**Kick-off: tracked solar panel cleaning robot**

We need a tracked, radio-controlled robot that drives along rows of ground-mounted panels and sweeps them dry. The customer is a young maintenance company. Its own crews take the first five machines before the next dust season, and it expects to change details afterwards. Crews repair in the field, with parts from ordinary dealers. Plan for 60 a year at a works cost of about €30,000.

**Panels**
- Tables measure 2.1 m up the slope, with the low edge 0.95 m above ground. First sites stand at 25°, later ones at 15 to 35°.
- One pass cleans the full height, with the table on either hand.
- The cleaning head follows the glass by itself over uneven ground.
- Allow 300 N of drag along the row and 20 kg of clinging mud.

**Driving**
- 1 km/h sweeping, at least 2 km/h travelling, ramps of 25 %.
- Mean ground pressure under either track: 30 kPa at most.
- Two ten-hour days between supply visits; there is no mains power on site.
- Dust, rain and air up to 40 °C.

**Size and transport**
- Without its reach equipment: 1.7 m wide and 2.4 m long at most. It must pass a 1.7 m gap with that equipment swung along the machine.
- 2.0 t at most, ready to work.
- It is lifted whole by crane, lashed at each corner with 10 kN, and dragged out with 10 kN even with its brakes on.

**Safety**
- A burst line or loss of power must not drop the head onto the glass.
- Stops on both sides and on the transmitter. One stuck switching part must not defeat a stop.

Power source, layout, processes and suppliers are open.

**Design reasoning**

## What the panels and the ground ask for

The machine's half width is about 0.8 m, so a table's low edge lies about 1.0 m from its centreline. At 25° the middle of the glass is then 1.95 m out and 1.39 m up. I take the head as 100 kg, plus 20 kg of mud. Ready to work I expect 1.6 t: 1,360 kg dry, the rest fuel and oil.

## Design decisions

**1. One long roller up the slope.** A 1.2 m brush would need two passes per row. Two 1,180 mm brush sections on one core give 2,360 mm, 130 mm over each edge of the table. At 500 mm diameter, 300 N of drag asks 300 × 0.25 = 75 N·m.

**2. Diesel and oil instead of batteries.** Electric drive would use roughly 2.5 kW, so 50 kWh for two days. At an assumed €250/kWh that is €12,500, over 40 % of the cost aim, and it needs a charger on site. A 14 kW air-cooled diesel drives a triple gear pump (6.5 + 6.5 + 5.5 cm³): one section per track, one for boom and brush. Both tracks at 16 MPa take 39 l/min × 16/60 = 10.4 kW of oil power. All three sections would take 14.8 kW, more than the engine has, so bypass compensators unload whatever is idle. When all three work hard at once, the controller must centre the valves of boom and brush, since a gear pump takes as much power for a slow boom as for a fast one; that rule is still to be written.

**3. Tanks over the tracks, engine between them.** Tanks behind the engine would lengthen the machine. Housings 440 mm wide stand above each track, with fuel left and oil right. Each tank holds about 140 l. The covers ahead of them house battery and controls on the left, the oil cooler on the right.

**4. Rubber tracks 300 mm wide.** Wheel centres are 1,690 mm apart, so each track bears on 0.51 m². At full reach the weight shifts about 0.22 m sideways and one track carries 68 %: 10.7 kN / 0.51 m² = 21 kPa. A 230 mm track would give 28 kPa, too little in hand when weight also moves fore and aft.

The recoil spring is preloaded to 199 N/mm × 66 mm = 13.1 kN. In a reverse turn the idler sees at most 2 × 1,100 / 0.1735 = 12.7 kN. That leaves under 4 %, less than a coil spring's usual tolerance, so the spring must be ordered with at least 12.7 kN at its fitted 450 mm, or be set shorter; only then does it yield to stones alone.

**5. A hinged boom on a slewing turret.** A telescopic mast would also lift the head, but its sliding faces would run in dust. Hinges with greased bronze bushes suit field repair. The upright is 120 × 100 × 5 tube, the arm 100 × 80 × 4. Where the arm leaves its sleeve, head and mud give about 1.45 kN·m, or 38 MPa.

Serving both hands means half a turn each way. Eight hoses would twist badly, so oil passes a rotary union and signals a slip ring.

| Axis | Needed | Given |
|---|---|---|
| Track, 25 % ramp and 10 % rolling drag | 5.4 kN / 2 × 0.1735 m = 470 N·m | 1,000 N·m |
| Slew, drag at 2.2 m | 660 N·m | 1,500 N·m, self-locking worm |
| Shoulder, fully out | 3.5 kN·m | 4.4 kN·m at shortest lever |
| Elbow, arm level | 2.8 kN·m | 3.5 kN·m at shortest lever |
| Tilt, steepest, all weight at the roller | 0.52 kN·m | 1.05 kN·m |
| Brush | 75 N·m | 100 N·m |

**6. A head that stays up.** Each cylinder carries a counterbalance valve, flanged straight onto its loaded port: at the gland of shoulder and tilt, which the boom pulls, and at the base of the elbow, which it pushes. A steel tube between valve and port would be a line that nothing backs up. The hoses end on a block of their own, from which steel tubes lead to the valve, its pilot and the unloaded port; on the elbow a hose feeds that port. A burst hose or tube therefore cannot release the load.

**7. Following the glass.** Four ultrasonic sensors sit in pairs on the hood's two flanks, so one pair leads in either direction. Their mean sets the height, their difference the tilt. Inclinometers on turret, upright, arm and head, with the slew encoder, let the controller keep the head off the machine.

**8. A roller that needs no lining up.** The motor shaft carries the low end through a keyed hub with a short, loose square. A self-aligning flange bearing carries the high end.

**9. Two stop channels.** Buttons on both covers and the transmitter open two channels, which drop two relays in series. Either relay cuts all valve coils and the fuel solenoid: valves centre, track brakes close, the engine stops.

**10. Plates and tubes, no castings of our own.** Patterns for 60 a year would cost money and freeze details that the first season will change. The frame is two 10 mm cheeks with 100 mm square tubes through them. Track wheels, slew drive, valves and cylinders use dealers' bearings, seals and flanges.

## Making

- **Frame, track beams, boom, head beam:** S355, laser cut or sawn, then MAG welded. Openings for square tubes are 1 mm over size. Pin eyes are bored in line after welding, and slew seats milled.
- **Tanks, trays, covers:** S235 sheet of 1.5 to 4 mm, laser cut and folded. Tank seams are leak tested.
- **Hoods:** 2 mm aluminium 5052, folded, to keep weight off the boom.
- **Sprockets and idler discs:** 450 HB wear plate, because they meet the track's iron cores. Rollers run on rubber and are plain C45.
- **Pins:** 42CrMo4, hardened and ground.
- **Bell housing:** turned aluminium, both pilots in one set-up.
- **Bought:** engine, pump, travel and slew drives, union, cylinders, valves, cooler, tracks, bearings, brush sections, sensors.

## Hoses and cables

Tilt and brush hoses run up the upright, round the outside of the elbow and inside the arm. The suction hose lies in a slack loop between swivel elbows, which takes up the engine's rocking. One CAN cable serves the boom's sensors. An earth strap bridges the rubber mounts, so that a starter cable touching the frame blows the 200 A battery fuse.

## Assembly and service

1. Weld, machine and paint the structures.
2. Shim the idlers into their yokes and slide these into the track beams; shim the rollers into the beams; fit drives, sprockets and tracks.
3. Bolt down the valves; lower in the power unit with its pump; bolt on slew drive, union and tanks.
4. Fit cooler, battery and control box; bolt on the turret; pin upright, arm and cylinders.
5. Build the head on the bench and pin it on.
6. Connect hoses and harness, fill, bleed, test the stops.

A track comes off after its idler is screwed back 50 mm. Each tank has a 220 mm cleaning hatch, and each cover lifts off.

## Check against the brief

| Target | Verdict |
|---|---|
| 2.1 m in one pass | Met: 2.36 m |
| 15 to 35° | Met: 3 to 71° with the arm level; at 35° the machine drives about 0.1 m further from the row, so that the brush motor clears the cover |
| Either hand | Met: slew ±180° |
| Follows the glass | To be tested, 175 mm further from the row than drawn |
| 300 N drag, 20 kg mud | Met on every boom axis |
| 1 and 2 km/h | Met: proportional up to 2.5 km/h |
| 25 % ramp | Met: 11.5 kN of pull against 5.4 |
| 30 kPa | Met: 21 kPa mean under the heavier track |
| Two ten-hour days | Met by estimate: 14 kW × 20 h × 0.3 kg/kWh / 0.84 kg/l = 100 l at full load, about 125 l usable |
| 40 °C | To be tested: an estimated 5 kW of heat puts the oil at 76 °C |
| Dust and rain | To be tested; wheel bearings are sealed |
| 1.7 × 2.4 m, 1.7 m gap | Met: 1.54 m over the stop buttons, 2.14 m over track and rear eyes; the head, 0.70 m over its sensor brackets, is narrower than that when swung forward |
| 2.0 t | About 1.6 t; to be weighed |
| Lifting, lashing, towing | Eyes sized for 1,000 kg and 10 kN: 21 MPa across the lifting hole, about 100 MPa at the root when lashed, 19 MPa across the tow eye. Bending of the 10 mm end plate behind the tow eye is to be worked out before release, and a rib added if it is too weak; then all to be proof loaded |
| Burst line, loss of power | Met in the circuit for every hose and steel tube: each counterbalance valve is flanged straight onto its cylinder's loaded port, with no line between |
| Stops | Met in the circuit; to be tested by fault |
| 60 a year, €30,000 | Not costed; diesel drive, standard hydraulics and welded plate serve it. A priced parts list is due before release, with the lead times that decide whether five machines are ready by the dust season |

**Trade-offs I accept, and points open until release**
- At 25° the brush motor hangs only about 60 mm above the cover. The controller stops it at 50 mm, so the head can sink just 10 mm. On uneven ground and for lower or steeper tables the machine must drive further from the row; from 175 mm on, the motor passes the cover's side.
- Brush and boom share 16.5 l/min. The brush takes 10, so boom axes slow down when moved together.
- The weld at the rear tip of each track beam's lid, just ahead of the travel drive, may see about 230 MPa when the ground also pushes on the sprocket. This is an estimate, to be strain-gauged on the first machine. It lies below the steel's yield of 355 MPa, but the weld's fatigue life must be calculated first; if it is too short, the doubler has to be thicker and the drive's screws longer, as the lid's tail ends only 20 mm short of the drive's flange.
- The control board's fuse ratings still need checking against data sheets.

design.py (build123d, millimetres) builds the pieces and their assembly, and ends with product, the parts list, where each made piece names the folder of its shop programs. Its other words: bodies: what moves as one, the first standing still; joins: how the copies of a body hold; joints: a tree, each at 0 in the pose drawn; stops: copies that meet at the end of a range; loops: pins that close a linkage; couples: gears, screws, belts and cables; rolls: how it runs on the floor; springs: their two ends; cables: drawn only; order: each copy with the way it comes from, and how far; show: about six seconds of the product at work; along: threaded on before the wire is fixed; yearly: how many are made in a year; spec: the ratings, loads, sizes and flows of such a product; drives: what moves each axis; tools: tool points with their payload. Part 1 of 5:

FILE: design.py
"""Tracked, diesel-hydraulic solar panel cleaner with a slewing boom and a roller brush.

x points to the right, y forward, z up; the origin lies on the ground under the slew axis.
"""
import math

from build123d import *


SIDES = (-1, 1)  # left, right
THIN, SHEET, LIGHT, MEDIUM, PLATE, LUG, THICK, HEAVY, WHEEL = 2.5, 4, 6, 8, 10, 12, 15, 20, 25  # stock thicknesses
CUT_PLAY = 0.4  # of a boss or round tube in a cut opening
TUBE_PLAY, TUBE_CORNER = 1, 1.5  # of a hollow section in one, and that opening's radius in walls: EN 10219 allows 0.8 over size and corners of 1.6 walls
PILOT_PLAY = 0.1  # of a wheel on its pilot
LEAD_IN = 0.5  # chamfer on turned ends and bores
CLEAR = {3: 3.4, 4: 4.5, 5: 5.5, 6: 6.6, 8: 9, 10: 11, 12: 13.5, 16: 17.5, 20: 22}  # clearance holes
LOOSE_HOLE = 7.5  # for M6 in covers and hoods, whose nuts lie far apart on weldments
PITCH = {3: 0.5, 4: 0.7, 5: 0.8, 6: 1, 8: 1.25, 10: 1.5, 12: 1.75, 16: 2, 20: 2.5}
HEXAGON = {6: (10, 4, 5.2), 8: (13, 5.3, 6.8), 10: (16, 6.4, 8.4), 12: (18, 7.5, 10.8), 16: (24, 10, 14.8), 20: (30, 12.5, 18)}  # across flats, head, nut
SOCKET = {3: (5.5, 2.5), 4: (7, 3), 5: (8.5, 4), 6: (10, 5), 8: (13, 6), 10: (16, 8), 12: (18, 10), 16: (24, 14)}  # head, key
RIVET_HOLE, RIVET_HEAD, RIVET_L, RIVET_THREAD = 9, 1.5, 16.5, 6.5  # blind rivet nut M6, for walls of 3 to 5.5
CLINCH_HOLE, CLINCH_D, CLINCH_H = 8.7, 11, 4  # self-clinching nut M6
CLIP_REACH, CLIP_WALL, CLIP_LEGS = {8: 14, 12: 15, 40: 32}, 2.8, 2  # lined clips by their bore: from loop to screw
TRIM, TRIM_LIP = 2, 7  # push-on edge trim for the slots and notches that lines pass
CIRCLIP = {20: (19, 1.2, 4), 25: (23.9, 1.2, 4.4), 30: (28.6, 1.5, 5)}  # DIN 471: groove, thickness, lug

# Rubber track 300 x 109 x 41 and its wheels
TRACK_X, TRACK_W, TRACK_PITCH, TRACK_LINKS, TEETH = 600, 300, 109, 41, 10
TRACK_IN, TRACK_OUT, AXLE_Z = 161, 187, 212  # radii round a wheel: inner face, carcass, tread bars
GUIDE_U, GUIDE_W, GUIDE_H = 18, 22, 26  # guide lugs
WINDOW_L, WINDOW_W = 48, 32  # openings for the teeth
PITCH_R = TRACK_PITCH * TEETH / math.tau
WHEELBASE = TRACK_PITCH * (TRACK_LINKS - TEETH) / 2
SPROCKET_Y = -1240
IDLER_Y = SPROCKET_Y + WHEELBASE
ROLLER_D, ROLLER_WAIST, ROLLER_GROOVE = 130, 72, 90
ROLLER_YS, CARRIER_Y = (-960, -580, -200, 180), -390
ROLLER_Z, CARRIER_Z = AXLE_Z - TRACK_IN + ROLLER_D / 2, AXLE_Z + TRACK_IN - ROLLER_D / 2
BEARING_BORE, BEARING_D, BEARING_W, BEARING_PRESS = 25, 52, 15, 0.015  # 6205-2RS, its turning outer ring in an M7 seat
IDLER_BEARING_W = 20.6  # 3205-2RS: the pair bears 29 kN standing, the recoil spring gives 18 at most
SEAL_BORE, SEAL_W, SLEEVE_L, SLEEVE_PLAY = 35, 7, 14, 0.1
SHIM, SHIM_D, SHIM_TAIL = 1, 40, 30  # a wheel goes into its welded gap with 2 to spare, and is then shimmed to suit
BEARING_IN, AXLE_SHORT = SHIM + SLEEVE_L, 0.5  # from a side plate to its bearing; from a shim to the axle's end
WHEEL_BORE, WHEEL_GAP, AXLE_D, AXLE_THREAD = 44, 5, 31, 34  # between the bearings; to the side plates; shoulder; tapped depth
SEAT_OVER = BEARING_IN - WHEEL_GAP + 0.1  # a seat's depth less its bearing; the tenth keeps the axle bolts from loading the balls
HUB_D, HUB_FLANGE, HUB_PCD = 80, 130, 105  # idler hub
DRIVE_PCD, DRIVE_FLANGE, DRIVE_BODY, DRIVE_DRUM, DRIVE_END = 200, 226, 165, 160, -235  # travel drive
DRIVE_PORT = (72, 22, DRIVE_END + 20)  # forward, up or down, outward
DRIVE_TURN, DRIVER_HOLE = 22.5, 22

# Track beams and tensioner
BEAM_GAP, BEAM_LOW, BEAM_TOP, BEAM_REAR, BEAM_NOSE = 160, 85, 282, -1030, 505
LID_L, LID_Z, LID_Y = 540, 266, -750
LID_TOP = LID_Z + MEDIUM
LID_TAIL, LID_TAIL_TIP, LID_TAIL_ROOT, LID_TAIL_R = 100, 8, 55, 60  # the lid runs out along the inner plate, as a gusset for the travel drive
NOSE_TOP, NOSE_LID_REAR, NOSE_BOX_END, FORK_ROOT, FORK_W = 315, -310, BEAM_NOSE - 10, 242, 70
CHANNEL_H, CHANNEL_DEEP, CHANNEL_R = 90, 38, 14
BRIDGE_FOOT, BRIDGE_TOP, BRIDGE_DIP, BRIDGE_LOW = 150, 345, 325, 100  # it dips under the track's guide lugs
DOUBLER_R = 120  # stiffens the inner plate at the travel drive
YOKE_GAP, YOKE_H, YOKE_BACK = 136, 52, 184
SHOE_L, SHOE_H, SHOE_R, SHOE_BACK, SHOE_BOLT, SHOE_PLAY = 120, 40, 12, 90, 68, 1
# The idler's axle passes through reamed eyes in the yoke's arms, which take the track's pull (36 MPa at 18 kN), and in its shoes,
# which take the ground's load. Its bolts only clamp the inner rings.
IDLER_AXLE_HALF, IDLER_AXLE_PLAY = YOKE_GAP / 2 + 2 * PLATE - AXLE_SHORT, 0.02
AXLE_WASHER = (13, 35, 5)  # DIN 6340, M12
RECOIL, SLACK, TAKE_UP = 25, 50, 25  # the idler gives way to a stone; is screwed back to change a track; forward as that stretches
ABUTMENT_Y, ABUTMENT_H, ABUTMENT_Z = -394, 80, 196  # it lies under the top roller
SPANNER_UP, SPANNER_DOWN = 48, 64  # the window about the tension rod: an open spanner swings 50 degrees in it, and needs 30
SEAT_T, SEAT_SPIGOT, SEAT_BORE = 12, 12, 21
# 199 N/mm, 13.1 kN as fitted. In reverse the idler carries both runs of the track: 2 x 1,100 N m / 173.5 = 12.7 kN at most.
SPRING_WIRE, SPRING_D, SPRING_COILS, SPRING_L, SPRING_FREE = 20, 100, 16, 450, 516
ROD_L, ROD_TIP, NUT_H = 750, YOKE_BACK + WHEEL + TAKE_UP, HEXAGON[20][2]
SPRING_Y = ABUTMENT_Y + SEAT_T
SEAT_Y = SPRING_Y + SPRING_L + SEAT_T  # the front seat's back

# Frame
TUB_X, TUB_REAR, TUB_FRONT, TUB_LOW, DECK_Z = 225, -1390, 330, 140, 505
CROSS, CROSS_WALL, CROSS_YS = 100, 5, (-850, 200)
CROSS_FRONT = CROSS_YS[1] + CROSS / 2
CHANNEL_L, BRIDGE_Y = NOSE_BOX_END - CROSS_FRONT, CROSS_FRONT - 2 * CROSS_WALL
FLOOR_Z, FLOOR_REAR, FLOOR_FRONT = AXLE_Z + CROSS / 2, -1402, -260
FLOOR_TOP = FLOOR_Z + MEDIUM
BEARER, BEARER_WALL, BEARER_X, BEARER_YS, OUTRIGGER_Y = 50, 4, 728, (-1365, -230, 265), -870
BEARER_Z = DECK_Z - BEARER / 2
INSERT_D, INSERT_L, INSERT_THREAD = 20, 56, 22  # tapped bushes through the bearers
HOSE_HOLE, CHEEK_SLOT = (-760, 320), (150, 70)  # in each cheek
TOW_Z = 150
# The machine is lifted by a spreader with four upright legs, which pass housings and boom
EYE_BORE, EYE_R, EYE_OUT, EYE_LAP, EYE_ROOT, LASH_Z, LIFT_Z = 30, 35, 50, 55, 100, 395, 580
GUARD_Y, GUARD_ZS, GUARD_D, GUARD_WALL, GUARD_BOLTS = -1365, (570, 630), 25, 2, ((-1318, 440), (-1318, 485))
ISOLATOR_SCREWS = 56
FRAME_EARTH, CHEEK_CLIP_AT = (-800, 430), (-1250, 488)  # tapped in the cheeks: the earth point, masked to bare steel, and a clip for the starter lead

# Side housings: a tank at the rear, a lift-off cover in front
HOUSING_IN, HOUSING_OUT, HOUSING_TOP, HOUSING_BEVEL, HOUSING_R = 290, 730, 935, 110, 3
HOUSING_REAR, TANK_FRONT, COVER_REAR, HOUSING_FRONT = -1400, -600, -597, 300
TRAY_IN, TRAY_LEDGE, TRAY_R, TRAY_BOLT_X = 250, 13, 5, 268
TRAY_Z = DECK_Z + SHEET
TRAY_CLIP_YS = (-780, -1170)  # for the starter cable
TRAY_DRAINS = [(x, y) for x in (320, 700) for y in (-150, 160)]
GAUGE_X, GAUGE_Z, GAUGE_PITCH = 420, 838, 76
FILLER_X, FILLER_Y, FILLER_THREAD, NECK_H = 435, -1200, 56, 45
PORT, PORT_PITCH, PORT_BOSS, PORT_SPIGOT, PORT_H = 27, 2, 45, 36, 16  # ISO 9974 port M27 x 2, sealed on its face
DRAIN = (345, -660)  # in each tank's floor, between frame and track
OUTLET, SUCTION, RETURN = (-700, 545), (-688, 575), (-880, 790)  # on the inner walls, all under the oil level
PIPE, PIPE_PITCH, PIPE_THREAD, PIPE_SOCKET, SUCTION_BORE = 41.9, 2.309, 18, 48, 32  # G1 1/4: the pump's 55.5 l/min flow at 1.15 m/s
STRAINER_D, STRAINER_L, COCK_L = 80, 150, 88
SUCTION_PAD = 140  # stiffens the wall round the socket, and stands on the tray
# The suction hose is crimped to two swivel elbows and lies in a slack loop, which takes up the engine's rocking
FITTING_RISE, FITTING_RUN, FITTING_R, FERRULE_D, FERRULE_L = 55, 110, 45, 56, 60
COCK_SWIVEL, PUMP_SWIVEL = 15, 150  # the one elbow points forward and so far up, the other so far round from +x
BAFFLE_Y, BAFFLE_X = -790, 570  # between return and suction: the oil goes round its outer edge
HATCH_AT, HATCH_BORE, HATCH_D, HATCH_PCD, HATCH_BOLTS = (460, 700), 220, 290, 255, 12  # for cleaning out, in each tank's front wall
GASKET, GASKET_SQUEEZED = 2, 1.6
COVER_T, GRIP, GRIP_AT = 1.5, (120, 36), (-90, 770)  # a cover weighs 14 kg, and has a hand hole each side of its centre of weight
NOTCH_Y, NOTCH_L, NOTCH_H, NOTCH_R = -430, 270, 105, 25  # for hoses and cables
VENT_L, VENT_W, VENT_YS, VENT_ZS = 100, 8, (-488, -380, -272), range(582, 790, 12)  # the cooler blows out here
INTAKE_L, INTAKE_XS, INTAKE_ZS = 150, (420, 590), range(590, 810, 16)  # and draws through the cover's end
TAB, TAB_Z, TAB_OUTER_YS, TAB_INNER_Y, TAB_FRONT_X = 40, 22, (-540, 200), -260, 400
STOP_AT = (190, 740)  # a stop button on each cover
AERIAL_AT, AERIAL_THREAD, AERIAL_L = (-350, -540), 16, 170  # on top of the left cover

# Power unit
MOUNT_H, MOUNT_X, MOUNT_YS, CRANK_H = 30, 120, (-80, -280), 180
ENGINE_Y, CRANK_Z = -900, FLOOR_TOP + MOUNT_H + CRANK_H
VEE, STACK, STACK_D, STACK_TOP = 40, (120, -100), 75, 610
PTO_PILOT, PTO_PCD, CRANK_D = 110, 165, 25
BELL_L, BELL_D, BELL_FLANGE, BELL_END, PUMP_THREAD = 105, 130, 190, 26, 22
PUMP_PILOT, PUMP_BOLTS, PUMP_SHAFT, PUMP_FLANGE, PUMP_SECTIONS = 82.55, 106.4, 19, 14, (45, 107, 169)  # SAE A two-bolt flange
PUMP_Y = ENGINE_Y + BELL_L
KEYS, KEYWAY_OVER = {19: (6, 2.5), 25: (8, 3)}, 0.3  # DIN 6885: width, height above the shaft; a hub's keyway above the key
SHAFT_COLLAR, CRANK_COLLAR, PUMP_COLLAR, MOTOR_COLLAR = 12, -60, 20, 15  # inside engine, pump and brush motor
PUMP_COUPLING = (65, 35, 20)  # diameter, length of a hub, gap for the spider
BANK_Y, BANK_W, BANK_H, VALVE_PITCH, BANK_ROWS = -380, 80, 90, 50, (28, 66)  # D03 valves on manifolds
BOOM_BANK_X, TRACK_BANK_X, BANK_FOOT = -76, 150, 22
SANDWICH_H = 40  # a pressure compensator under each of the boom's valves
COOLER_AT, COOLER_FEET, COOLER_W, COOLER_ZS, SHROUD_GAP = (670, VENT_YS[1]), (74, 368), 330, (65, 285), 3
BATTERY_AT, BATTERY, BATTERY_LEDGE = (-460, 20), (175, 242, 190), 10.5  # EN 50342-2 case L2 with hold-down B13
MAT, MAT_SQUEEZED, CLAMP_T, POST_D, POST_H = 3, 2.4, 2, 18, 20  # the clamps draw the battery into a rubber mat
PALM_T, CRIMP_END, BOOT_L = 3, (0, 36, 6), 20  # cable lugs for 35 mm2; boots on the isolator's studs
BOX_AT, BOX, BOX_WALL, BOX_FEET = (-560, -420), (150, 260, 70), 3, (110, 280)
BOARD, BOARD_T, BOARD_R, BOARD_Z, BOARD_HOLES = (120, 220), 1.6, 3, 12, [(x, y) for x in (-54, 54) for y in (-104, -36, 70, 104)] + [(-5, 104)]
GLAND_Z, GLAND_YS, GLAND_XS = 24, (-85, -55, -5, 35, 60, 85), (45, 15, -15, -45)
RADIO_AT, RADIO_FEET = (168, -158), 90  # in the open, on the slew plate

# Slew drive and turret
SLEW_H, SLEW_BORE, SLEW_D, CASE_PCD, RING_PCD, WORM_X, WORM_Z = 108, 130, 330, 250, 270, -185, 56
CASE_PILOT, RING_PILOT, RING_SEAT_IN, SLEW_SEAT, SEAT_PLAY = 300, 310, 196, 2, 0.2  # both seats are milled after welding, and centre the drive
SLEW_Z = DECK_Z - SLEW_SEAT
TURRET_D, TURRET_Z = 380, SLEW_Z + SLEW_H
TURRET_TOP = TURRET_Z - SLEW_SEAT + WHEEL
UNION_Z, UNION_HOLE, UNION_FLANGE, UNION_PCD, UNION_D, UNION_L = DECK_Z - WHEEL, 140, 190, 165, 130, 215  # rotary union under the slew plate
UNION_DRAIN_W, UNION_DRAIN_END = 25, UNION_FLANGE / 2 + 20  # a notch past the union's flange lets the rain out of the slew drive's bore
SPOOL_D, SPOOL_HEAD, SPOOL_HOLE, SPOOL_PCD, SPOOL_TOP, TONGUE, TONGUE_X = 80, 110, 120, 76, TURRET_TOP + 8, 20, 47  # the turret's tongue turns its spool
DRIVER_SCREWS = [(85, s * 15) for s in SIDES]
CHEEK_TOP, WEB_X, WEB_H = 1080, 158, 120

# Boom: places as (x, z)
SHOULDER, ELBOW, WRIST = (110, 860), (110, 1860), (1645, 2045)
BIG_TUBE, NECK_TUBE, ARM_TUBE = (120, 100, 5), (80, 80, 6), (100, 80, 4)  # in the boom's plane, across it, wall
COLUMN_FOOT, COLUMN_TOP, NECK_FOOT, NECK_TOP = 800, 1580, 1440, 1905
SLEEVE_ROOT, SLEEVE_MOUTH, ARM_TIP = 150, 670, 1695
BAND_W, BAND_GAP, BAND_ZS, BAND_X = 80, 30, (1140, 1530), 622
PAD_L, ARM_PAD_L = 200, 170  # under the cylinders' lugs, welded along the tubes' corners, so that the side walls take the load
PIN, PIN_PLAY, PIN_NOSE, PIN_TAIL, KEEPER_DEPTH, KEEPER_ROOT, KEEPER_PLAY = 35, 0.05, 3, 14, 6, 0.5, 0.8
GREASE_Z, GREASE_THREAD = 15, 10  # the way out between the bushes; tapped depth
KEEPER_SCREWS = [(x, 28) for x in (-22, 22)]
BOSS_D, BUSH_D, BUSH_L, BUSH_FLANGE, BUSH_FLANGE_T = 60, 42, 30, 54, 3.5
BUSH_PRESS, BUSH_BORE = 0.08, PIN + 0.1  # pressing closes the bore to about the pin's nominal size
SHOULDER_GAP, FORK_GAP, END_PLAY = 120, 100, 0.5
HOSE_SLOT, SLOT_IN_X, SLOT_OUT_X = (150, 50), 495, 1390  # the hoses run inside the arm
SLEEVE_DRAIN = 9  # in the sleeve's underside, for the rain that its hose slot lets in
BUNDLE_D, COLUMN_CLIPS, BEAM_CLIPS = 40, (1270, 1420), (-1080, -720)
BUS, BUS_COLUMN, BUS_ARM, BUS_BEAM = 8, 1420, (770, 1220), (-700, -350, 350, 700)  # the sensors' cable and its clips
BUS_BEAM_REAR = BUS_BEAM[::3]
STARTER_CABLE = 12
HOSE_X = 68  # of the bundle on the column
SENSOR_SCREWS, TURRET_SENSOR_Z, COLUMN_SENSOR_Z, ARM_SENSOR_X, HEAD_SENSOR_N = 48, 740, 1300, 900, -85  # inclinometers

# Cylinders: bore, rod, wall, stroke, closed length, end of the barrel, pin, eye width; place of the hose block, its side.
# Their strokes are cut to the linkages, so that the pistons are the joints' stops.
# Each holding valve is flanged onto the loaded port, with no line between. The boom pulls on the shoulder's and the tilt's, whose valves
# so sit at the gland. It always pushes on the elbow's, whose valve sits at the base; its unloaded gland port is fed by a hose.
SHOULDER_RAM = dict(bore=63, rod=35, wall=6, stroke=220, closed=530, gland=480, pin=30, eye=35, block=120, side=1, base=(-100, 700), tip=(-12, 1385))
ELBOW_RAM = dict(bore=50, rod=30, wall=5, stroke=205, closed=595, gland=465, pin=25, eye=30, block=190, side=-1, base=(222, 1165), tip=(265, 1875), hose=True)
TILT_RAM = dict(bore=40, rod=25, wall=5, stroke=140, closed=498, gland=440, pin=20, eye=25, block=150, side=1, base=(1085, 2140), tip=(1680, 2165))
RAM_NECK, VALVE_BLOCK, RAM_TUBE, EYE_BUSH = 22, (60, 44, 34), 10, 2
VALVE_IN, RAM_PILOT = 34, 6  # from the barrel's end to the middle of the holding valve; its pilot tube
PIN_HEAD, PIN_LOCK, LOCK_NOTCH, CIRCLIP_PLAY = 5, 13, 13.5, 0.8

# Brush head: a runs up the slope and n square to it, both from the wrist pin
SLOPE = 25
HEAD_TUBE, HEAD_HALF, HEAD_TOP = (60, 100, 3), 1245, -140
HEAD_MID, HEAD_UNDER = HEAD_TOP - HEAD_TUBE[0] / 2, HEAD_TOP - HEAD_TUBE[0]
END_BOLTS = 50
BRUSH_N, BRUSH_D, BRUSH_HALF, BRUSH_ROWS = HEAD_TOP - 330, 500, 1180, 12
CORE_TUBE, CORE_SCREWS, CORE_PILOT = (60, 60, 4), 38, 20
# Each end plate of the core is stepped: a spigot centres it in the tube, and a neck takes a fillet of 2.5, which so lies below
# the faces that the brush sections slide over
CORE_NECK, CORE_NECK_L, CORE_SPIGOT, CORE_SPIGOT_L, CORE_STEP_R = 54, 6, 51.2, 3, 5
CORE_PLATE_L = HEAVY - CORE_SPIGOT_L
STUB_D, STUB_FLANGE, STUB_SHOULDER = 35, 100, 40
UNIT_BOLTS, UNIT_FLANGE, UNIT_H, UNIT_RING, UNIT_GRUB = 92, 16, 44.4, 46, 37.4  # flange bearing UCF207
UNIT_GRUBS = [Vector(1, 0).rotate(Axis.Z, angle) for angle in (90, 210)]
MOTOR_D, MOTOR_L, MOTOR_FLANGE, MOTOR_SHAFT, MOTOR_NOSE, MOTOR_SHOULDER = 86, 134, 13, 25, 55, 12  # orbital motor, SAE A two-bolt flange
# The motor's shaft carries the roller's low end. Its hub has a short, loose square, which follows the core wherever the far bearing puts it.
BRUSH_HUB_D, SQUARE, SQUARE_D, SQUARE_L, SQUARE_PLAY, HUB_FLOAT, HUB_SCREW_Z = 50, 40, 52, 15, 0.4, 1, 40
HEAD_END, END_WAIST = HEAD_HALF + PLATE, BRUSH_N + 125
BRUSH_HUB_L = HEAD_END - MOTOR_SHOULDER - BRUSH_HALF
HOOD_T, HOOD_R, HOOD_GAP = 2, 3, 3
HOOD_TOP = HEAD_UNDER - RIVET_HEAD
HOOD_FOLDS = [(70, HOOD_TOP), (170, HEAD_TOP - 97), (275, BRUSH_N + 90), (275, BRUSH_N + 65)]  # (y, n)
HOOD_SCREWS = [(a, y) for a in (80, 440, 800, 1160) for y in (-28, 28)]
HOOD_WINDOW_A, HOOD_WINDOW = -310, (150, 120)
STRAP_W, STRAP_HOLES = 36, [(a, s) for a in (-11, 11) for s in (40, 140)]  # along the head, down the hood's flank
# A pair of distance sensors on each flank of the hood, 280 inside the brush's ends: whichever way the head travels, one pair leads
SONAR_A, SONAR_Y, SONAR_W, SONAR_FOOT = 900, 325, 60, (65, 150)
SONAR_HOLES = [(a, s) for a in (-18, 18) for s in (80, 125)]


# ---------------------------------------------------------------- modelling aids
def aim(point, way, x_dir=None):
    """A place at point whose z runs along way."""
    return Plane(origin=point, x_dir=x_dir, z_dir=way).location


def side_on(x, y=0, z=0):
    """Stands a plate along the machine, from x to the right."""
    return aim((x, y, z), (1, 0, 0), (0, 1, 0))


def end_on(y, x=0, z=0):
    """Stands a plate across the machine, from y to the rear."""
    return aim((x, y, z), (0, -1, 0), (1, 0, 0))


def circle_of(diameter, count, first=0):
    return [(diameter / 2 * math.cos(t), diameter / 2 * math.sin(t)) for t in (math.radians(first + 360 * k / count) for k in range(count))]


def grid_of(wide, long):
    return [(x * wide / 2, y * long / 2) for x in SIDES for y in SIDES]


def tube_opening(size, datum):
    """The tube is clamped against the edge that lies toward datum, and has its play at the far one."""
    with Locations(-datum * TUBE_PLAY / 2):
        RectangleRounded(size[0] + TUBE_PLAY, size[1] + TUBE_PLAY, TUBE_CORNER * size[2], mode=Mode.SUBTRACT)


def outline(*corners):
    """A polygon; a third number rounds that corner."""
    with BuildSketch() as shape:
        Polygon(*[c[:2] for c in corners], align=None)
        for c in corners:
            if len(c) > 2:
                fillet(shape.vertices().sort_by_distance((*c[:2], 0))[0], c[2])
    return shape.sketch


def hull(*circles):
    """The outline round circles (x, y, r) that are given anticlockwise."""
    ring = list(zip(circles, circles[1:] + circles[:1]))
    turns = [math.atan2(b[1] - a[1], b[0] - a[0]) - math.acos((a[2] - b[2]) / math.dist(a[:2], b[:2])) for a, b in ring]
    on = lambda c, t: (c[0] + c[2] * math.cos(t), c[1] + c[2] * math.sin(t))
    with BuildSketch() as shape:
        with BuildLine():
            for (a, b), t, u in zip(ring, turns, turns[1:] + turns[:1]):
                Line(on(a, t), on(b, t))
                if b[2]:
                    ThreePointArc(on(b, t), on(b, t + (u - t) % math.tau / 2), on(b, u))
        make_face()
    return shape.sketch


def beside(line, gap):
    """The polyline that runs gap to the left of line."""
    normals = [Vector(a[1] - b[1], b[0] - a[0]).normalized() for a, b in zip(line, line[1:])]
    mitres = [(m + n) / (1 + m.dot(n)) for m, n in zip(normals[:1] + normals, normals + normals[-1:])]
    return [(p[0] + gap * m.X, p[1] + gap * m.Y) for p, m in zip(line, mitres)]


def folded(line, t, r):
    """The section of a folded sheet that lies to the left of line; r is the inside radius."""
    left = [(b[0] - a[0]) * (c[1] - b[1]) > (b[1] - a[1]) * (c[0] - b[0]) for a, b, c in zip(line, line[1:], line[2:])]
    face = lambda points, inner: [points[0], *((*p, r if turn == inner else r + t) for p, turn in zip(points[1:], left)), points[-1]]
    return outline(*face(line, False), *face(beside(line, t), True)[::-1])


def holes(points, diameter):
    with Locations(*points):
        Circle(diameter / 2, mode=Mode.SUBTRACT)


def barrel(start, way, diameter, length, mode=Mode.ADD):
    with Locations(aim(start, way)):
        Cylinder(diameter / 2, length, align=(Align.CENTER, Align.CENTER, Align.MIN), mode=mode)


def drill(starts, way, diameter, depth):
    with Locations(*[aim(p, way) for p in starts]):
        Cylinder(diameter / 2, depth, align=(Align.CENTER, Align.CENTER, Align.MIN), mode=Mode.SUBTRACT)


def block(xs, ys, zs, r=0, mode=Mode.ADD):
    """A box between limits, with its upright edges rounded to r."""
    with BuildPart() as box:
        with Locations([tuple(sum(v) / 2 for v in (xs, ys, zs))]):
            Box(*(abs(b - a) for a, b in (xs, ys, zs)))
        if r:
            fillet(box.edges().filter_by(Axis.Z), r)
    add(box.part, mode=mode)


def turned(*profile):
    """Revolves (radius, z) corners about z; a third number chamfers that corner."""
    points = []
    for before, c, after in zip(profile[-1:] + profile, profile, profile[1:] + profile[:1]):
        here = Vector(c[:2])
        points += [tuple(here + (Vector(p[:2]) - here).normalized() * c[2])[:2] for p in (before, after)] if len(c) > 2 else [c]
    with BuildSketch(Plane.XZ) as half:
        Polygon(*points, align=None)
    revolve(half.sketch, axis=Axis.Z)


def mirrored(half):
    """A profile from its +z half."""
    return half + [(c[0], -c[1], *c[2:]) for c in half[::-1]]


def hexagon(across, start, length, mode=Mode.ADD):
    with BuildSketch(Plane.XY.offset(start)) as flats:
        RegularPolygon(across / 2, 6, major_radius=False)
    extrude(flats.sketch, amount=length, mode=mode)


def box_tube(size, start, end):
    """Hollow section along z, with its outer corners rounded to twice the wall."""
    wide, deep, wall = size
    with BuildSketch(Plane.XY.offset(start)) as section:
        RectangleRounded(wide, deep, 2 * wall)
        RectangleRounded(wide - 2 * wall, deep - 2 * wall, wall, mode=Mode.SUBTRACT)
    extrude(section.sketch, amount=end - start)


def flat_plate(wide, long, t, r=2, bores=()):
    """A rectangular plate about its middle; bores: (places, diameter)."""
    with BuildPart() as plate:
        with BuildSketch():
            RectangleRounded(wide, long, r) if r else Rectangle(wide, long)
            for places, diameter in bores:
                holes(places, diameter)
        extrude(amount=t)
    return plate.part


def keyed_shaft(diameter, start, end, key, collar):
    """The shaft of a bought unit along z, with its key toward +x and the collar that locates it."""
    wide, high = KEYS[diameter]
    barrel((0, 0, start), (0, 0, 1), diameter, end - start)
    block((0, diameter / 2 + high), (-wide / 2, wide / 2), key)
    barrel((0, 0, collar), Z, diameter + 14, SHAFT_COLLAR)


X, Y, Z = Vector(1, 0, 0), Vector(0, 1, 0), Vector(0, 0, 1)
MIDDLE = [(0, 0)]
FLIP = Rot(180, 0, 0)


# ---------------------------------------------------------------- standard parts
def make_hex_bolt(d, length):
    across, head, _ = HEXAGON[d]
    with BuildPart() as bolt:
        hexagon(across, 0, head)
        turned((0, -length), (d / 2, -length, 0.6), (d / 2, 0), (0, 0))
    return bolt.part


def make_cap_screw(d, length):
    head, key = SOCKET[d]
    with BuildPart() as screw:
        turned((0, -length), (d / 2, -length, 0.4), (d / 2, 0), (head / 2, 0), (head / 2, d, d / 10), (0, d))
        hexagon(key, d / 2, d, Mode.SUBTRACT)
    return screw.part


def make_button_screw(length):  # M6
    with BuildPart() as screw:
        turned((0, -length), (3, -length, 0.6), (3, 0), (5.25, 0), (5.25, 0.5), (4.4, 1.9), (2.4, 3.3), (0, 3.3))
        hexagon(4, 1.2, 3, Mode.SUBTRACT)
    return screw.part


def make_set_screw(d, length):
    with BuildPart() as screw:
        turned((0, -length), (d / 2, -length, d / 6), (d / 2, 0), (0, 0))
        hexagon(d / 2, -length / 2, length, Mode.SUBTRACT)
    return screw.part


def make_nut(d, locking=True):
    across, _, high = HEXAGON[d]
    with BuildPart() as nut:
        hexagon(across, 0, high)
        if locking:
            barrel((0, 0, high), Z, across - 1, 0.3 * d)
        drill([(0, 0, 0)], Z, d, 2 * d)
    return nut.part


def make_circlip(d):
    groove, t, lug = CIRCLIP[d]
    with BuildPart() as ring:
        with BuildSketch():
            with Locations((0, 0.6)):
                Circle(groove / 2 + 2.4)
            with Locations((-4, -groove / 2 - lug / 3), (4, -groove / 2 - lug / 3)):
                Circle(lug / 2 + 0.4)
                Circle(1, mode=Mode.SUBTRACT)
            holes(MIDDLE, groove)
            Rectangle(4, d, align=(Align.CENTER, Align.MAX), mode=Mode.SUBTRACT)
        extrude(amount=t)
    return ring.part


def make_ring(bore, outside, wide):
    with BuildPart() as ring:
        turned((bore / 2, 0), (outside / 2, 0), (outside / 2, wide), (bore / 2, wide))
    return ring.part


def make_shaft_seal():  # the air side lies on z = 0
    r, outer = SEAL_BORE / 2, BEARING_D / 2
    with BuildPart() as seal:
        turned((r + 1.5, 0), (outer, 0, 0.6), (outer, SEAL_W, 0.6), (outer - 2.2, SEAL_W), (outer - 2.2, 2), (r + 2.2, 2), (r + 2.5, 6.5), (r + 1.5, 6.5),
               (r, 5), (r + 1.4, 2))
    return seal.part


def make_grease_nipple():
    with BuildPart() as nipple:
        turned((0, -5.5), (4, -5.5), (4, 0), (2.5, 3), (2.3, 6.5), (3.25, 8), (2.2, 10.5), (0, 10.5))
        hexagon(9, 0, 3)
    return nipple.part


def make_hollow_bolt(d, length):
    with BuildPart() as bolt:
        add(make_hex_bolt(d, length))
        drill([(0, 0, -length)], Z, 4, length - 4)
        drill([(-d / 2, 0, -7)], X, 3, d)
    return bolt.part


def make_rivet_nut():  # its head lies on z = 0; drawn before it is set
    neck = RIVET_THREAD - RIVET_L
    with BuildPart() as nut:
        turned((3, -RIVET_L), (RIVET_HOLE / 2, -RIVET_L, 0.4), (RIVET_HOLE / 2, 0), (6.5, 0), (6.5, RIVET_HEAD), (3.6, RIVET_HEAD), (3.6, neck), (3, neck))
    return nut.part


def make_clinch_nut():
    with BuildPart() as nut:
        turned((3, -0.9), (CLINCH_HOLE / 2, -0.9), (CLINCH_HOLE / 2, 0), (CLINCH_D / 2, 0), (CLINCH_D / 2, CLINCH_H), (3, CLINCH_H))
    return nut.part


def clip_loop(d):
    return Vector(-CLIP_REACH[d], 0, d / 2 + CLIP_WALL)


def make_clip(d):  # the screw stands at the origin, the loop lies toward -x and opens along y
    with BuildPart() as clip:
        block((-CLIP_REACH[d], 7.5), (-7.5, 7.5), (0, CLIP_LEGS))
        barrel(clip_loop(d) - 7.5 * Y, Y, d + 2 * CLIP_WALL - 0.2, 15)
        drill([clip_loop(d) - 7.5 * Y], Y, d, 15)
        drill([(0, 0, 0)], Z, 6.4, CLIP_LEGS)
    return clip.part


def opening(long, wide, r, grow):
    with BuildSketch() as shape:
        if r:
            RectangleRounded(long + 2 * grow, wide + 2 * grow, r + grow)
        else:
            SlotOverall(long + 2 * grow, wide + 2 * grow)
    return shape.sketch


def make_edge_trim(long, wide, t, r=None):
    """It lines a slot in a wall that lies between z = 0 and t; with r, a notch with round corners that is open toward -y."""
    with BuildPart() as trim:
        with BuildSketch(Plane.XY.offset(-TRIM)):
            add(opening(long, wide, r, TRIM_LIP) - opening(long, wide, r, -TRIM))
        extrude(amount=t + 2 * TRIM)
        with BuildSketch():
            add(opening(long, wide, r, TRIM_LIP + 1) - opening(long, wide, r, 0))
        extrude(amount=t, mode=Mode.SUBTRACT)
        if r:
            split(bisect_by=Plane.XZ.offset(-1), keep=Keep.BOTTOM)
    return trim.part


def jaws(d, start, length, first):
    """Four claws of a jaw coupling's hub."""
    with BuildSketch(Plane.XY.offset(start)) as claws:
        with PolarLocations(0, 4, first):
            Polygon((0.24 * d, -0.04 * d), (0.48 * d, -0.09 * d), (0.48 * d, 0.09 * d), (0.24 * d, 0.04 * d), align=None)
    extrude(claws.sketch, amount=length)


def make_coupling_hub(d, length, gap, bore, first):  # its back lies on z = 0, its keyway toward +x
    wide, high = KEYS[bore]
    with BuildPart() as hub:
        turned((bore / 2, 0, LEAD_IN), (d / 2, 0, 1), (d / 2, length), (bore / 2, length))
        block((0, bore / 2 + high + KEYWAY_OVER), (-wide / 2, wide / 2), (0, length), mode=Mode.SUBTRACT)
        jaws(d, length, gap - 2, first)
        drill([(0, 0, length / 2)], Y, 6, d)  # for the set screw
    return hub.part


def make_coupling_spider(d, gap):
    with BuildPart() as spider:
        barrel((0, 0, 0), Z, 0.47 * d, gap)
        with BuildSketch():
            with PolarLocations(0, 8, 22.5):
                Polygon((0.2 * d, -0.04 * d), (0.48 * d, -0.1 * d), (0.48 * d, 0.1 * d), (0.2 * d, 0.04 * d), align=None)
        extrude(amount=gap)
        drill([(0, 0, 0)], Z, 0.3 * d, gap)
    return spider.part


# ---------------------------------------------------------------- tracks and their wheels
def track_station(s):
    """The place s along the track's cords, from the top of the sprocket rearward; y points outward."""
    arc = math.pi * PITCH_R
    if s < arc:
        return Rot(0, 0, math.degrees(s / PITCH_R))
    if s < arc + WHEELBASE:
        return Pos(s - arc, 0) * Rot(0, 0, 180)
    if s < 2 * arc + WHEELBASE:
        return Pos(WHEELBASE, 0) * Rot(0, 0, math.degrees((s - WHEELBASE) / PITCH_R))
    return Pos(2 * (WHEELBASE + arc) - s, 0)


def make_track():
    bars = [track_station((k + 0.5) * TRACK_PITCH) for k in range(TRACK_LINKS)]
    windows = [track_station(k * TRACK_PITCH) for k in range(TRACK_LINKS)]
    with BuildPart() as track:
        with BuildSketch():
            with Locations((WHEELBASE / 2, 0)):
                SlotCenterToCenter(WHEELBASE, 2 * TRACK_OUT)
                SlotCenterToCenter(WHEELBASE, 2 * TRACK_IN, mode=Mode.SUBTRACT)
            with Locations(bars):
                Polygon((-30, TRACK_OUT - 5), (30, TRACK_OUT - 5), (20, AXLE_Z - 1), (0, AXLE_Z), (-20, AXLE_Z - 1), align=None)
        extrude(amount=TRACK_W / 2, both=True)
        with BuildSketch(Plane.XY.offset(GUIDE_U), Plane.XY.offset(-GUIDE_U - GUIDE_W)):
            with Locations(bars):
                Polygon((-10, TRACK_IN - GUIDE_H), (10, TRACK_IN - GUIDE_H), (24, TRACK_IN + 3), (-24, TRACK_IN + 3), align=None)
        extrude(amount=GUIDE_W)
        with BuildSketch():
            with Locations([w * Pos(0, (TRACK_IN + TRACK_OUT) / 2) for w in windows]):
                Rectangle(WINDOW_L, TRACK_OUT - TRACK_IN + 8)
        extrude(amount=WINDOW_W / 2, both=True, mode=Mode.SUBTRACT)
    return track.part


def make_sprocket():
    with BuildPart() as sprocket:
        with BuildSketch():
            Circle(TRACK_IN)
            with PolarLocations(0, TEETH, 90):
                add(outline((TRACK_IN - 6, -24), (TRACK_OUT - 2, -10, 6), (TRACK_OUT - 2, 10, 6), (TRACK_IN - 6, 24)))
            holes(MIDDLE, DRIVE_DRUM + PILOT_PLAY)  # pilot on the drive's drum
            holes(circle_of(DRIVE_PCD, 8), CLEAR[12])
        extrude(amount=WHEEL)
    return sprocket.part


DRIVE_SCREWS = circle_of(DRIVE_PCD, 8, DRIVE_TURN)


def make_drive_case():  # z points outward from the middle of the track, x forward
    seat = -BEAM_GAP / 2
    with BuildPart() as case:
        turned((0, DRIVE_END + 40), (DRIVE_BODY / 2 - 12, DRIVE_END + 40, 6), (DRIVE_BODY / 2 - 12, seat - 40), (DRIVE_BODY / 2, seat - 30),
               (DRIVE_BODY / 2, seat), (DRIVE_FLANGE / 2, seat), (DRIVE_FLANGE / 2, seat + 24, 2), (60, seat + 24), (60, 50), (0, 50))
        block((-50, DRIVE_PORT[0] - 16), (-45, 45), (DRIVE_END, DRIVE_END + 40), 10)  # overrun valve
        for s in SIDES:
            barrel((DRIVE_PORT[0], s * DRIVE_PORT[1], DRIVE_PORT[2]), -X, 24, 18)
        drill([(*p, seat) for p in DRIVE_SCREWS], Z, 12, 22)
    return case.part


def make_drive_hub():
    back, seat = -BEAM_GAP / 2 + 24.5, -WHEEL / 2
    with BuildPart() as hub:
        turned((60.05, back), (86, back), (86, seat - 22), (DRIVE_FLANGE / 2, seat - 22, 2), (DRIVE_FLANGE / 2, seat), (DRIVE_DRUM / 2, seat),
               (DRIVE_DRUM / 2, 72, 4), (66, 72), (66, 76, 2), (0, 76), (0, 50.5), (60.05, 50.5))
        for p in circle_of(90, 2):
            barrel((*p, 76), Z, 18, 4)  # oil plugs
        drill([(*p, seat) for p in circle_of(DRIVE_PCD, 8)], -Z, 12, 22)
    return hub.part


def wheel_bore(gap, bearing):
    """The bore of a wheel that runs between plates gap apart, from its +z end back: a seat for bearing and seal at each end."""
    end, seat = gap / 2 - WHEEL_GAP, (BEARING_D - BEARING_PRESS) / 2
    floor = end - SEAT_OVER - bearing
    return mirrored([(seat, end, 1), (seat, floor), (WHEEL_BORE / 2, floor)])


def make_roller():  # the treads run either side of the track's guide lugs
    end, waist = BEAM_GAP / 2 - WHEEL_GAP, ROLLER_GROOVE / 2
    with BuildPart() as roller:
        turned((ROLLER_D / 2, -end, 2), (ROLLER_D / 2, -waist), (ROLLER_WAIST / 2, -waist), (ROLLER_WAIST / 2, waist), (ROLLER_D / 2, waist),
               (ROLLER_D / 2, end, 2), *wheel_bore(BEAM_GAP, BEARING_W))
    return roller.part


def make_idler_hub():
    end, seat = YOKE_GAP / 2 - WHEEL_GAP, -WHEEL / 2
    with BuildPart() as hub:
        turned((HUB_D / 2, -end, 1), (HUB_D / 2, seat - THICK), (HUB_FLANGE / 2, seat - THICK, 1), (HUB_FLANGE / 2, seat, 1), (HUB_D / 2, seat),
               (HUB_D / 2, end, 1), *wheel_bore(YOKE_GAP, IDLER_BEARING_W))
        drill([(*p, seat) for p in circle_of(HUB_PCD, 6, 30)], -Z, 10, THICK)
    return hub.part


def make_idler_disc():
    with BuildPart() as disc:
        with BuildSketch():
            Circle(TRACK_IN)
            holes(MIDDLE, HUB_D + PILOT_PLAY)
            holes(circle_of(HUB_PCD, 6, 30), CLEAR[10])
            holes(circle_of(200, 6), 66)
        extrude(amount=WHEEL)
    return disc.part


def tapped_end(end):
    return [(0, end - AXLE_THREAD), (6, end - AXLE_THREAD), (6, end)]


def make_roller_axle():  # it ends short of the shims, so that the bolts clamp sleeves and inner rings
    end, shoulder = BEAM_GAP / 2 - SHIM - AXLE_SHORT, BEAM_GAP / 2 - BEARING_IN - BEARING_W
    with BuildPart() as axle:
        turned(*mirrored([*tapped_end(end), (BEARING_BORE / 2, end, 1), (BEARING_BORE / 2, shoulder), (AXLE_D / 2, shoulder)]))
    return axle.part


def make_idler_axle():  # pushed through yoke and wheel from one side
    with BuildPart() as axle:
        turned(*mirrored([*tapped_end(IDLER_AXLE_HALF), ((BEARING_BORE - IDLER_AXLE_PLAY) / 2, IDLER_AXLE_HALF, 1)]))
    return axle.part


def make_idler_spacer():  # between the inner rings; its belly keeps it in line in the hub until the axle is in
    end = YOKE_GAP / 2 - BEARING_IN - IDLER_BEARING_W
    with BuildPart() as spacer:
        turned(*mirrored([((BEARING_BORE + CUT_PLAY) / 2, end, LEAD_IN), (16, end), (WHEEL_BORE / 2 - 1, end - 5)]))
    return spacer.part


def make_shim(bore):  # it is slid in by its tail, which points toward -y; cut in 0.5 and 1.5 as well
    with BuildPart() as shim:
        with BuildSketch():
            add(hull((0, 0, SHIM_D / 2), (0, -SHIM_TAIL, 6)))
            holes(MIDDLE, bore)
        extrude(amount=SHIM)
    return shim.part


def make_axle_shim():
    return make_shim(CLEAR[12])


def make_idler_shim():
    return make_shim(BEARING_BORE + CUT_PLAY)


def make_seal_sleeve():  # its nose bears on the inner ring only
    bore = (BEARING_BORE + SLEEVE_PLAY) / 2
    with BuildPart() as sleeve:
        turned((bore, 0), (16, 0), (SEAL_BORE / 2, 3), (SEAL_BORE / 2, SLEEVE_L, 0.8), (bore, SLEEVE_L, LEAD_IN))
    return sleeve.part


# ---------------------------------------------------------------- track beams and tensioners
DRIVE_HOLES = [(SPROCKET_Y + y, AXLE_Z + z) for y, z in DRIVE_SCREWS]


def drive_holes():
    holes([(SPROCKET_Y, AXLE_Z)], DRIVE_BODY + 0.6)
    holes(DRIVE_HOLES, CLEAR[12])


def make_beam_plate(inner):
    with BuildPart() as plate:
        with BuildSketch():
            add(outline((BEAM_REAR, BEAM_LOW, 10), (BEAM_NOSE - 240, BEAM_LOW, 60), (BEAM_NOSE, BEAM_LOW + 70, 10), (BEAM_NOSE, BEAM_TOP, 10),
                        (BEAM_NOSE - 140, NOSE_TOP, 60), (SEAT_Y, NOSE_TOP, 60), (SEAT_Y - 140, BEAM_TOP, 60), (CARRIER_Y + 80, BEAM_TOP, 30),
                        (CARRIER_Y + 25, CARRIER_Z + 28, 20), (CARRIER_Y - 25, CARRIER_Z + 28, 20), (CARRIER_Y - 80, BEAM_TOP, 30), (BEAM_REAR, BEAM_TOP, 10)))
            if inner:  # it reaches back to carry the travel drive
                add(hull((SPROCKET_Y, AXLE_Z, AXLE_Z - BEAM_LOW), (BEAM_REAR + 60, BEAM_LOW, 0), (BEAM_REAR + 60, BEAM_TOP, 0)))
                drive_holes()
            else:  # for the spanners on the tension rod's nuts
                with Locations((SEAT_Y - 20, AXLE_Z - SPANNER_DOWN)):
                    RectangleRounded(YOKE_BACK + TAKE_UP + 20 - SEAT_Y, SPANNER_UP + SPANNER_DOWN, 15, align=Align.MIN, mode=Mode.SUBTRACT)
            with Locations((IDLER_Y - SHOE_BACK - SLACK, AXLE_Z)):
                RectangleRounded(2 * SHOE_L, SHOE_H + SHOE_PLAY, SHOE_R, align=(Align.MIN, Align.CENTER), mode=Mode.SUBTRACT)
            with Locations((BRIDGE_Y, LID_TOP)):
                Rectangle(HEAVY + TUBE_PLAY, NOSE_TOP, align=(Align.MAX, Align.MIN), mode=Mode.SUBTRACT)
            holes([*((y, ROLLER_Z) for y in ROLLER_YS), (CARRIER_Y, CARRIER_Z)], CLEAR[12])
        extrude(amount=PLATE)
    return plate.part


def make_inner_beam_plate():
    return make_beam_plate(True)


def make_outer_beam_plate():
    return make_beam_plate(False)


def make_drive_doubler():  # it butts against the rear cross tube
    front, flat = CROSS_YS[0] - CROSS / 2, CROSS / 2 - 2 * CROSS_WALL
    with BuildPart() as doubler:
        with BuildSketch():
            add(hull((SPROCKET_Y, AXLE_Z, DOUBLER_R), (front, AXLE_Z - flat, 0), (front, AXLE_Z + flat, 0)))
            drive_holes()
        extrude(amount=THICK)
    return doubler.part


def make_beam_lid():  # as it lies in the right beam; the left one is turned over
    x, y = BEAM_GAP / 2, LID_L / 2
    tip = -y - LID_TAIL
    with BuildPart() as lid:
        with BuildSketch():
            add(outline((-x, tip, 2), (LID_TAIL_TIP - x, tip, 2), (LID_TAIL_ROOT - x, -y, LID_TAIL_R), (x, -y, 2), (x, y, 2), (-x, y, 2)))
        extrude(amount=MEDIUM)
    return lid.part


def make_nose_lid():
    with BuildPart() as lid:
        with BuildSketch():
            with Locations((0, NOSE_LID_REAR)):
                RectangleRounded(BEAM_GAP, NOSE_BOX_END - NOSE_LID_REAR, 2, align=(Align.CENTER, Align.MIN))
            SlotCenterPoint((0, NOSE_BOX_END), (0, FORK_ROOT + FORK_W / 2), FORK_W, mode=Mode.SUBTRACT)
        extrude(amount=MEDIUM)
    return lid.part


def make_guide_channel():  # its legs stand on x = 0; the inner one butts against the cross tube, the outer one against the bridge
    deep, half = CHANNEL_DEEP, CHANNEL_H / 2
    with BuildPart() as channel:
        extrude(folded([(0, -half), (deep, -half), (deep, half), (0, half)], LIGHT, CHANNEL_R), amount=CHANNEL_L, dir=Z)
    return channel.part


def make_beam_bridge():  # x points outward from the middle of the track; it stands on cross tube and lid, and reaches down the outer plate
    far, tube, dip = BEAM_GAP / 2 + PLATE, AXLE_Z + CROSS / 2, GUIDE_U + GUIDE_W + PLATE
    near, foot, leg = -far - CUT_PLAY, -far - BRIDGE_FOOT, far + CHANNEL_DEEP + LIGHT
    with BuildPart() as bridge:
        with BuildSketch():
            add(outline((foot, tube), (near, tube), (near, LID_TOP), (far, LID_TOP), (far, BRIDGE_LOW), (far + HEAVY, BRIDGE_LOW, 5),
                        (leg, AXLE_Z - CHANNEL_H / 2 - PLATE, 20), (leg, BRIDGE_TOP, 30), (far, BRIDGE_TOP, 20), (dip, BRIDGE_DIP, 30), (-dip, BRIDGE_DIP, 30),
                        (-far, BRIDGE_TOP, 20), (-leg, BRIDGE_TOP, 30), (foot, tube + LUG)))
        extrude(amount=HEAVY)
    return bridge.part


def make_spring_abutment():
    return flat_plate(BEAM_GAP, ABUTMENT_H, HEAVY, bores=[([(0, AXLE_Z - ABUTMENT_Z)], CLEAR[20])])


def make_yoke_arm():  # about the idler's axle
    back = YOKE_BACK - IDLER_Y + 5
    with BuildPart() as arm:
        with BuildSketch():
            add(hull((back, -YOKE_H / 2, 0), (0, 0, YOKE_H / 2), (back, YOKE_H / 2, 0)))
            holes(MIDDLE, BEARING_BORE)
            holes([(-SHOE_BOLT, 0)], 10)
        extrude(amount=PLATE)
    return arm.part


def make_yoke_shoe():  # bolted on, to be changed when worn
    axle = SHOE_BACK - SHOE_L / 2
    return flat_plate(SHOE_L, SHOE_H, PLATE, SHOE_R, [([(axle, 0)], BEARING_BORE), ([(axle - SHOE_BOLT, 0)], CLEAR[10])])


def make_yoke_back():  # turning the rod in its thread sets the track's tension
    return flat_plate(YOKE_GAP, YOKE_H, WHEEL, bores=[(MIDDLE, 20)])

def make_spring_seat():
    flange, spigot, top = SPRING_D / 2 + 1, SPRING_D / 2 - SPRING_WIRE - 1, SEAT_T + SEAT_SPIGOT
    with BuildPart() as seat:
        turned((SEAT_BORE / 2, 0), (flange, 0, 1), (flange, SEAT_T, 1), (spigot, SEAT_T), (spigot, top, 2), (SEAT_BORE / 2, top))
    return seat.part


def make_recoil_spring():
    return make_ring(SPRING_D - 2 * SPRING_WIRE, SPRING_D, SPRING_L)


def make_tension_rod():
    with BuildPart() as rod:
        turned((0, -ROD_L), (10, -ROD_L, 1), (10, 0, 1), (0, 0))
    return rod.part


# ---------------------------------------------------------------- frame
def make_frame_cheek():
    with BuildPart() as cheek:
        with BuildSketch():
            add(outline((TUB_REAR, TUB_LOW, 10), (TUB_FRONT, TUB_LOW, 10), (TUB_FRONT, DECK_Z, 10), (TUB_REAR, DECK_Z)))
            with Locations([(y, DECK_Z) for y in BEARER_YS]):
                Rectangle(BEARER + TUBE_PLAY, 2 * BEARER, mode=Mode.SUBTRACT)
            with Locations([(y, AXLE_Z) for y in CROSS_YS]):
                tube_opening((CROSS, CROSS, CROSS_WALL), Y)
            with Locations(HOSE_HOLE):
                SlotOverall(*CHEEK_SLOT, mode=Mode.SUBTRACT)
            with Locations((-1130, 390), (-20, 370)):  # to the oil filter and to the hoses under the slew drive
                RectangleRounded(220, 120, 40, mode=Mode.SUBTRACT)
            holes([*GUARD_BOLTS, FRAME_EARTH], 8)
            holes([CHEEK_CLIP_AT], 6)
            holes(DRIVE_HOLES, DRIVER_HOLE)
        extrude(amount=PLATE)
    return cheek.part


def make_cross_tube():
    half = TRACK_X - BEAM_GAP / 2 - PLATE
    with BuildPart() as tube:
        box_tube((CROSS, CROSS, CROSS_WALL), -half, half)
    return tube.part


def make_bearer(start=-BEARER_X, rear=False):  # x points forward, y up
    with BuildPart() as bearer:
        box_tube((BEARER, BEARER, BEARER_WALL), start, BEARER_X)
        drill([(0, BEARER / 2, s * TRAY_BOLT_X) for s in SIDES if s * TRAY_BOLT_X > start], -Y, INSERT_D, BEARER)
        if rear:
            drill([(-BEARER / 2, 0, s * ISOLATOR_SCREWS / 2) for s in SIDES], X, RIVET_HOLE, BEARER_WALL)
    return bearer.part


def make_rear_bearer():
    return make_bearer(rear=True)


def make_outrigger():
    return make_bearer(TUB_X + PLATE)


def make_bearer_insert():  # its top, z = 0, is ground flush with the bearer
    r = (INSERT_D - CUT_PLAY / 2) / 2
    with BuildPart() as insert:
        turned((0, -INSERT_L), (r, -INSERT_L), (r, 0, 2), (5, 0), (5, -INSERT_THREAD), (0, -INSERT_THREAD - 1.5))
    return insert.part


def make_bearer_cap():  # lower than the tube, to clear the tray's bend
    return flat_plate(BEARER, BEARER - 2 * TRAY_R, PLATE, bores=[(MIDDLE, 10)])


def bank_feet(sections):
    return grid_of(VALVE_PITCH * sections + BANK_FOOT, BANK_W - 30)


ENGINE_FEET = [(s * MOUNT_X, ENGINE_Y + y) for s in SIDES for y in MOUNT_YS]
BANK_FEET = [(centre + x, BANK_Y + y) for centre, sections in ((BOOM_BANK_X, 5), (TRACK_BANK_X, 2)) for x, y in bank_feet(sections)]


def make_floor():
    with BuildPart() as floor:
        with BuildSketch():
            add(outline((-TUB_X, FLOOR_REAR, 5), (TUB_X, FLOOR_REAR, 5), (TUB_X, FLOOR_FRONT), (-TUB_X, FLOOR_FRONT)))
            with Locations((0, ENGINE_Y + sum(MOUNT_YS) / 2)):  # for draining the sump
                RectangleRounded(140, 180, 30, mode=Mode.SUBTRACT)
            holes(ENGINE_FEET, CLEAR[10])
            holes(BANK_FEET, 8)
        extrude(amount=MEDIUM)
    return floor.part


def make_tub_end():
    return flat_plate(2 * TUB_X, FLOOR_Z - TUB_LOW, PLATE)


def make_tow_eye():
    with BuildPart() as eye:
        with BuildSketch():
            add(hull((70, 0, 0), (-70, 0, 0), (0, -40, 34)))
            holes([(0, -40)], 32)
        extrude(amount=THICK)
    return eye.part


def make_lifting_eye():
    low, high, near, far = LASH_Z - EYE_ROOT / 2, LASH_Z + EYE_ROOT / 2, EYE_OUT - EYE_R, EYE_OUT + EYE_R
    with BuildPart() as eye:
        with BuildSketch():
            add(outline((-EYE_LAP, low, 10), (far, low, EYE_R), (far, LIFT_Z), (near, LIFT_Z), (near, high, 12), (-EYE_LAP, high, 10)))
            with Locations((EYE_OUT, LIFT_Z)):
                Circle(EYE_R)
            holes([(EYE_OUT, z) for z in (LASH_Z, LIFT_Z)], EYE_BORE)
        extrude(amount=LUG)
    return eye.part


RADIO_SCREWS = [(RADIO_AT[0] + s * RADIO_FEET / 2, RADIO_AT[1]) for s in SIDES]
UNION_SCREWS = circle_of(UNION_PCD, 4, 45)


def make_slew_plate(seat=True):
    rear, front = BEARER_YS[1] + BEARER / 2, BEARER_YS[2] - BEARER / 2
    with BuildPart() as plate:
        with BuildSketch():
            add(outline((-TUB_X, rear, 10), (TUB_X, rear, 10), (TUB_X, front, 10), (-TUB_X, front, 10)))
            holes(MIDDLE, UNION_HOLE)
            with Locations((0, UNION_DRAIN_END / 2)):
                SlotOverall(UNION_DRAIN_END, UNION_DRAIN_W, rotation=90, mode=Mode.SUBTRACT)
            holes(circle_of(CASE_PCD, 8, 22.5), CLEAR[16])
            holes(UNION_SCREWS, 10)
            holes(RADIO_SCREWS, 6)
        extrude(amount=WHEEL)
        if seat:
            drill([(0, 0, WHEEL)], -Z, CASE_PILOT + SEAT_PLAY, SLEW_SEAT)
    return plate.part


def make_guard_post():
    (y, low), top = GUARD_BOLTS[0], GUARD_ZS[1] + 24
    with BuildPart() as post:
        with BuildSketch():
            add(outline((y - 18, low - 18, 8), (y + 18, low - 18, 8), (y + 18, DECK_Z + 20, 30), (GUARD_Y + 24, top, 15), (GUARD_Y - 24, top, 15),
                        (GUARD_Y - 24, GUARD_ZS[0] - 30, 15), (y - 18, DECK_Z + 8, 10)))
            holes(GUARD_BOLTS, CLEAR[8])
            holes([(GUARD_Y, z) for z in GUARD_ZS], GUARD_D + CUT_PLAY)
        extrude(amount=MEDIUM)
    return post.part


def make_guard_bar():
    return make_ring(GUARD_D - 2 * GUARD_WALL, GUARD_D, 2 * TUB_X)


# ---------------------------------------------------------------- side housings
BATTERY_CLAMPS = [Pos(*BATTERY_AT, TRAY_Z) * Rot(0, 0, 90 * k) * Pos(BATTERY[k % 2] / 2, 0, 0) for k in range(4)]
CLAMP_SCREWS = [(22, s * 25) for s in SIDES]
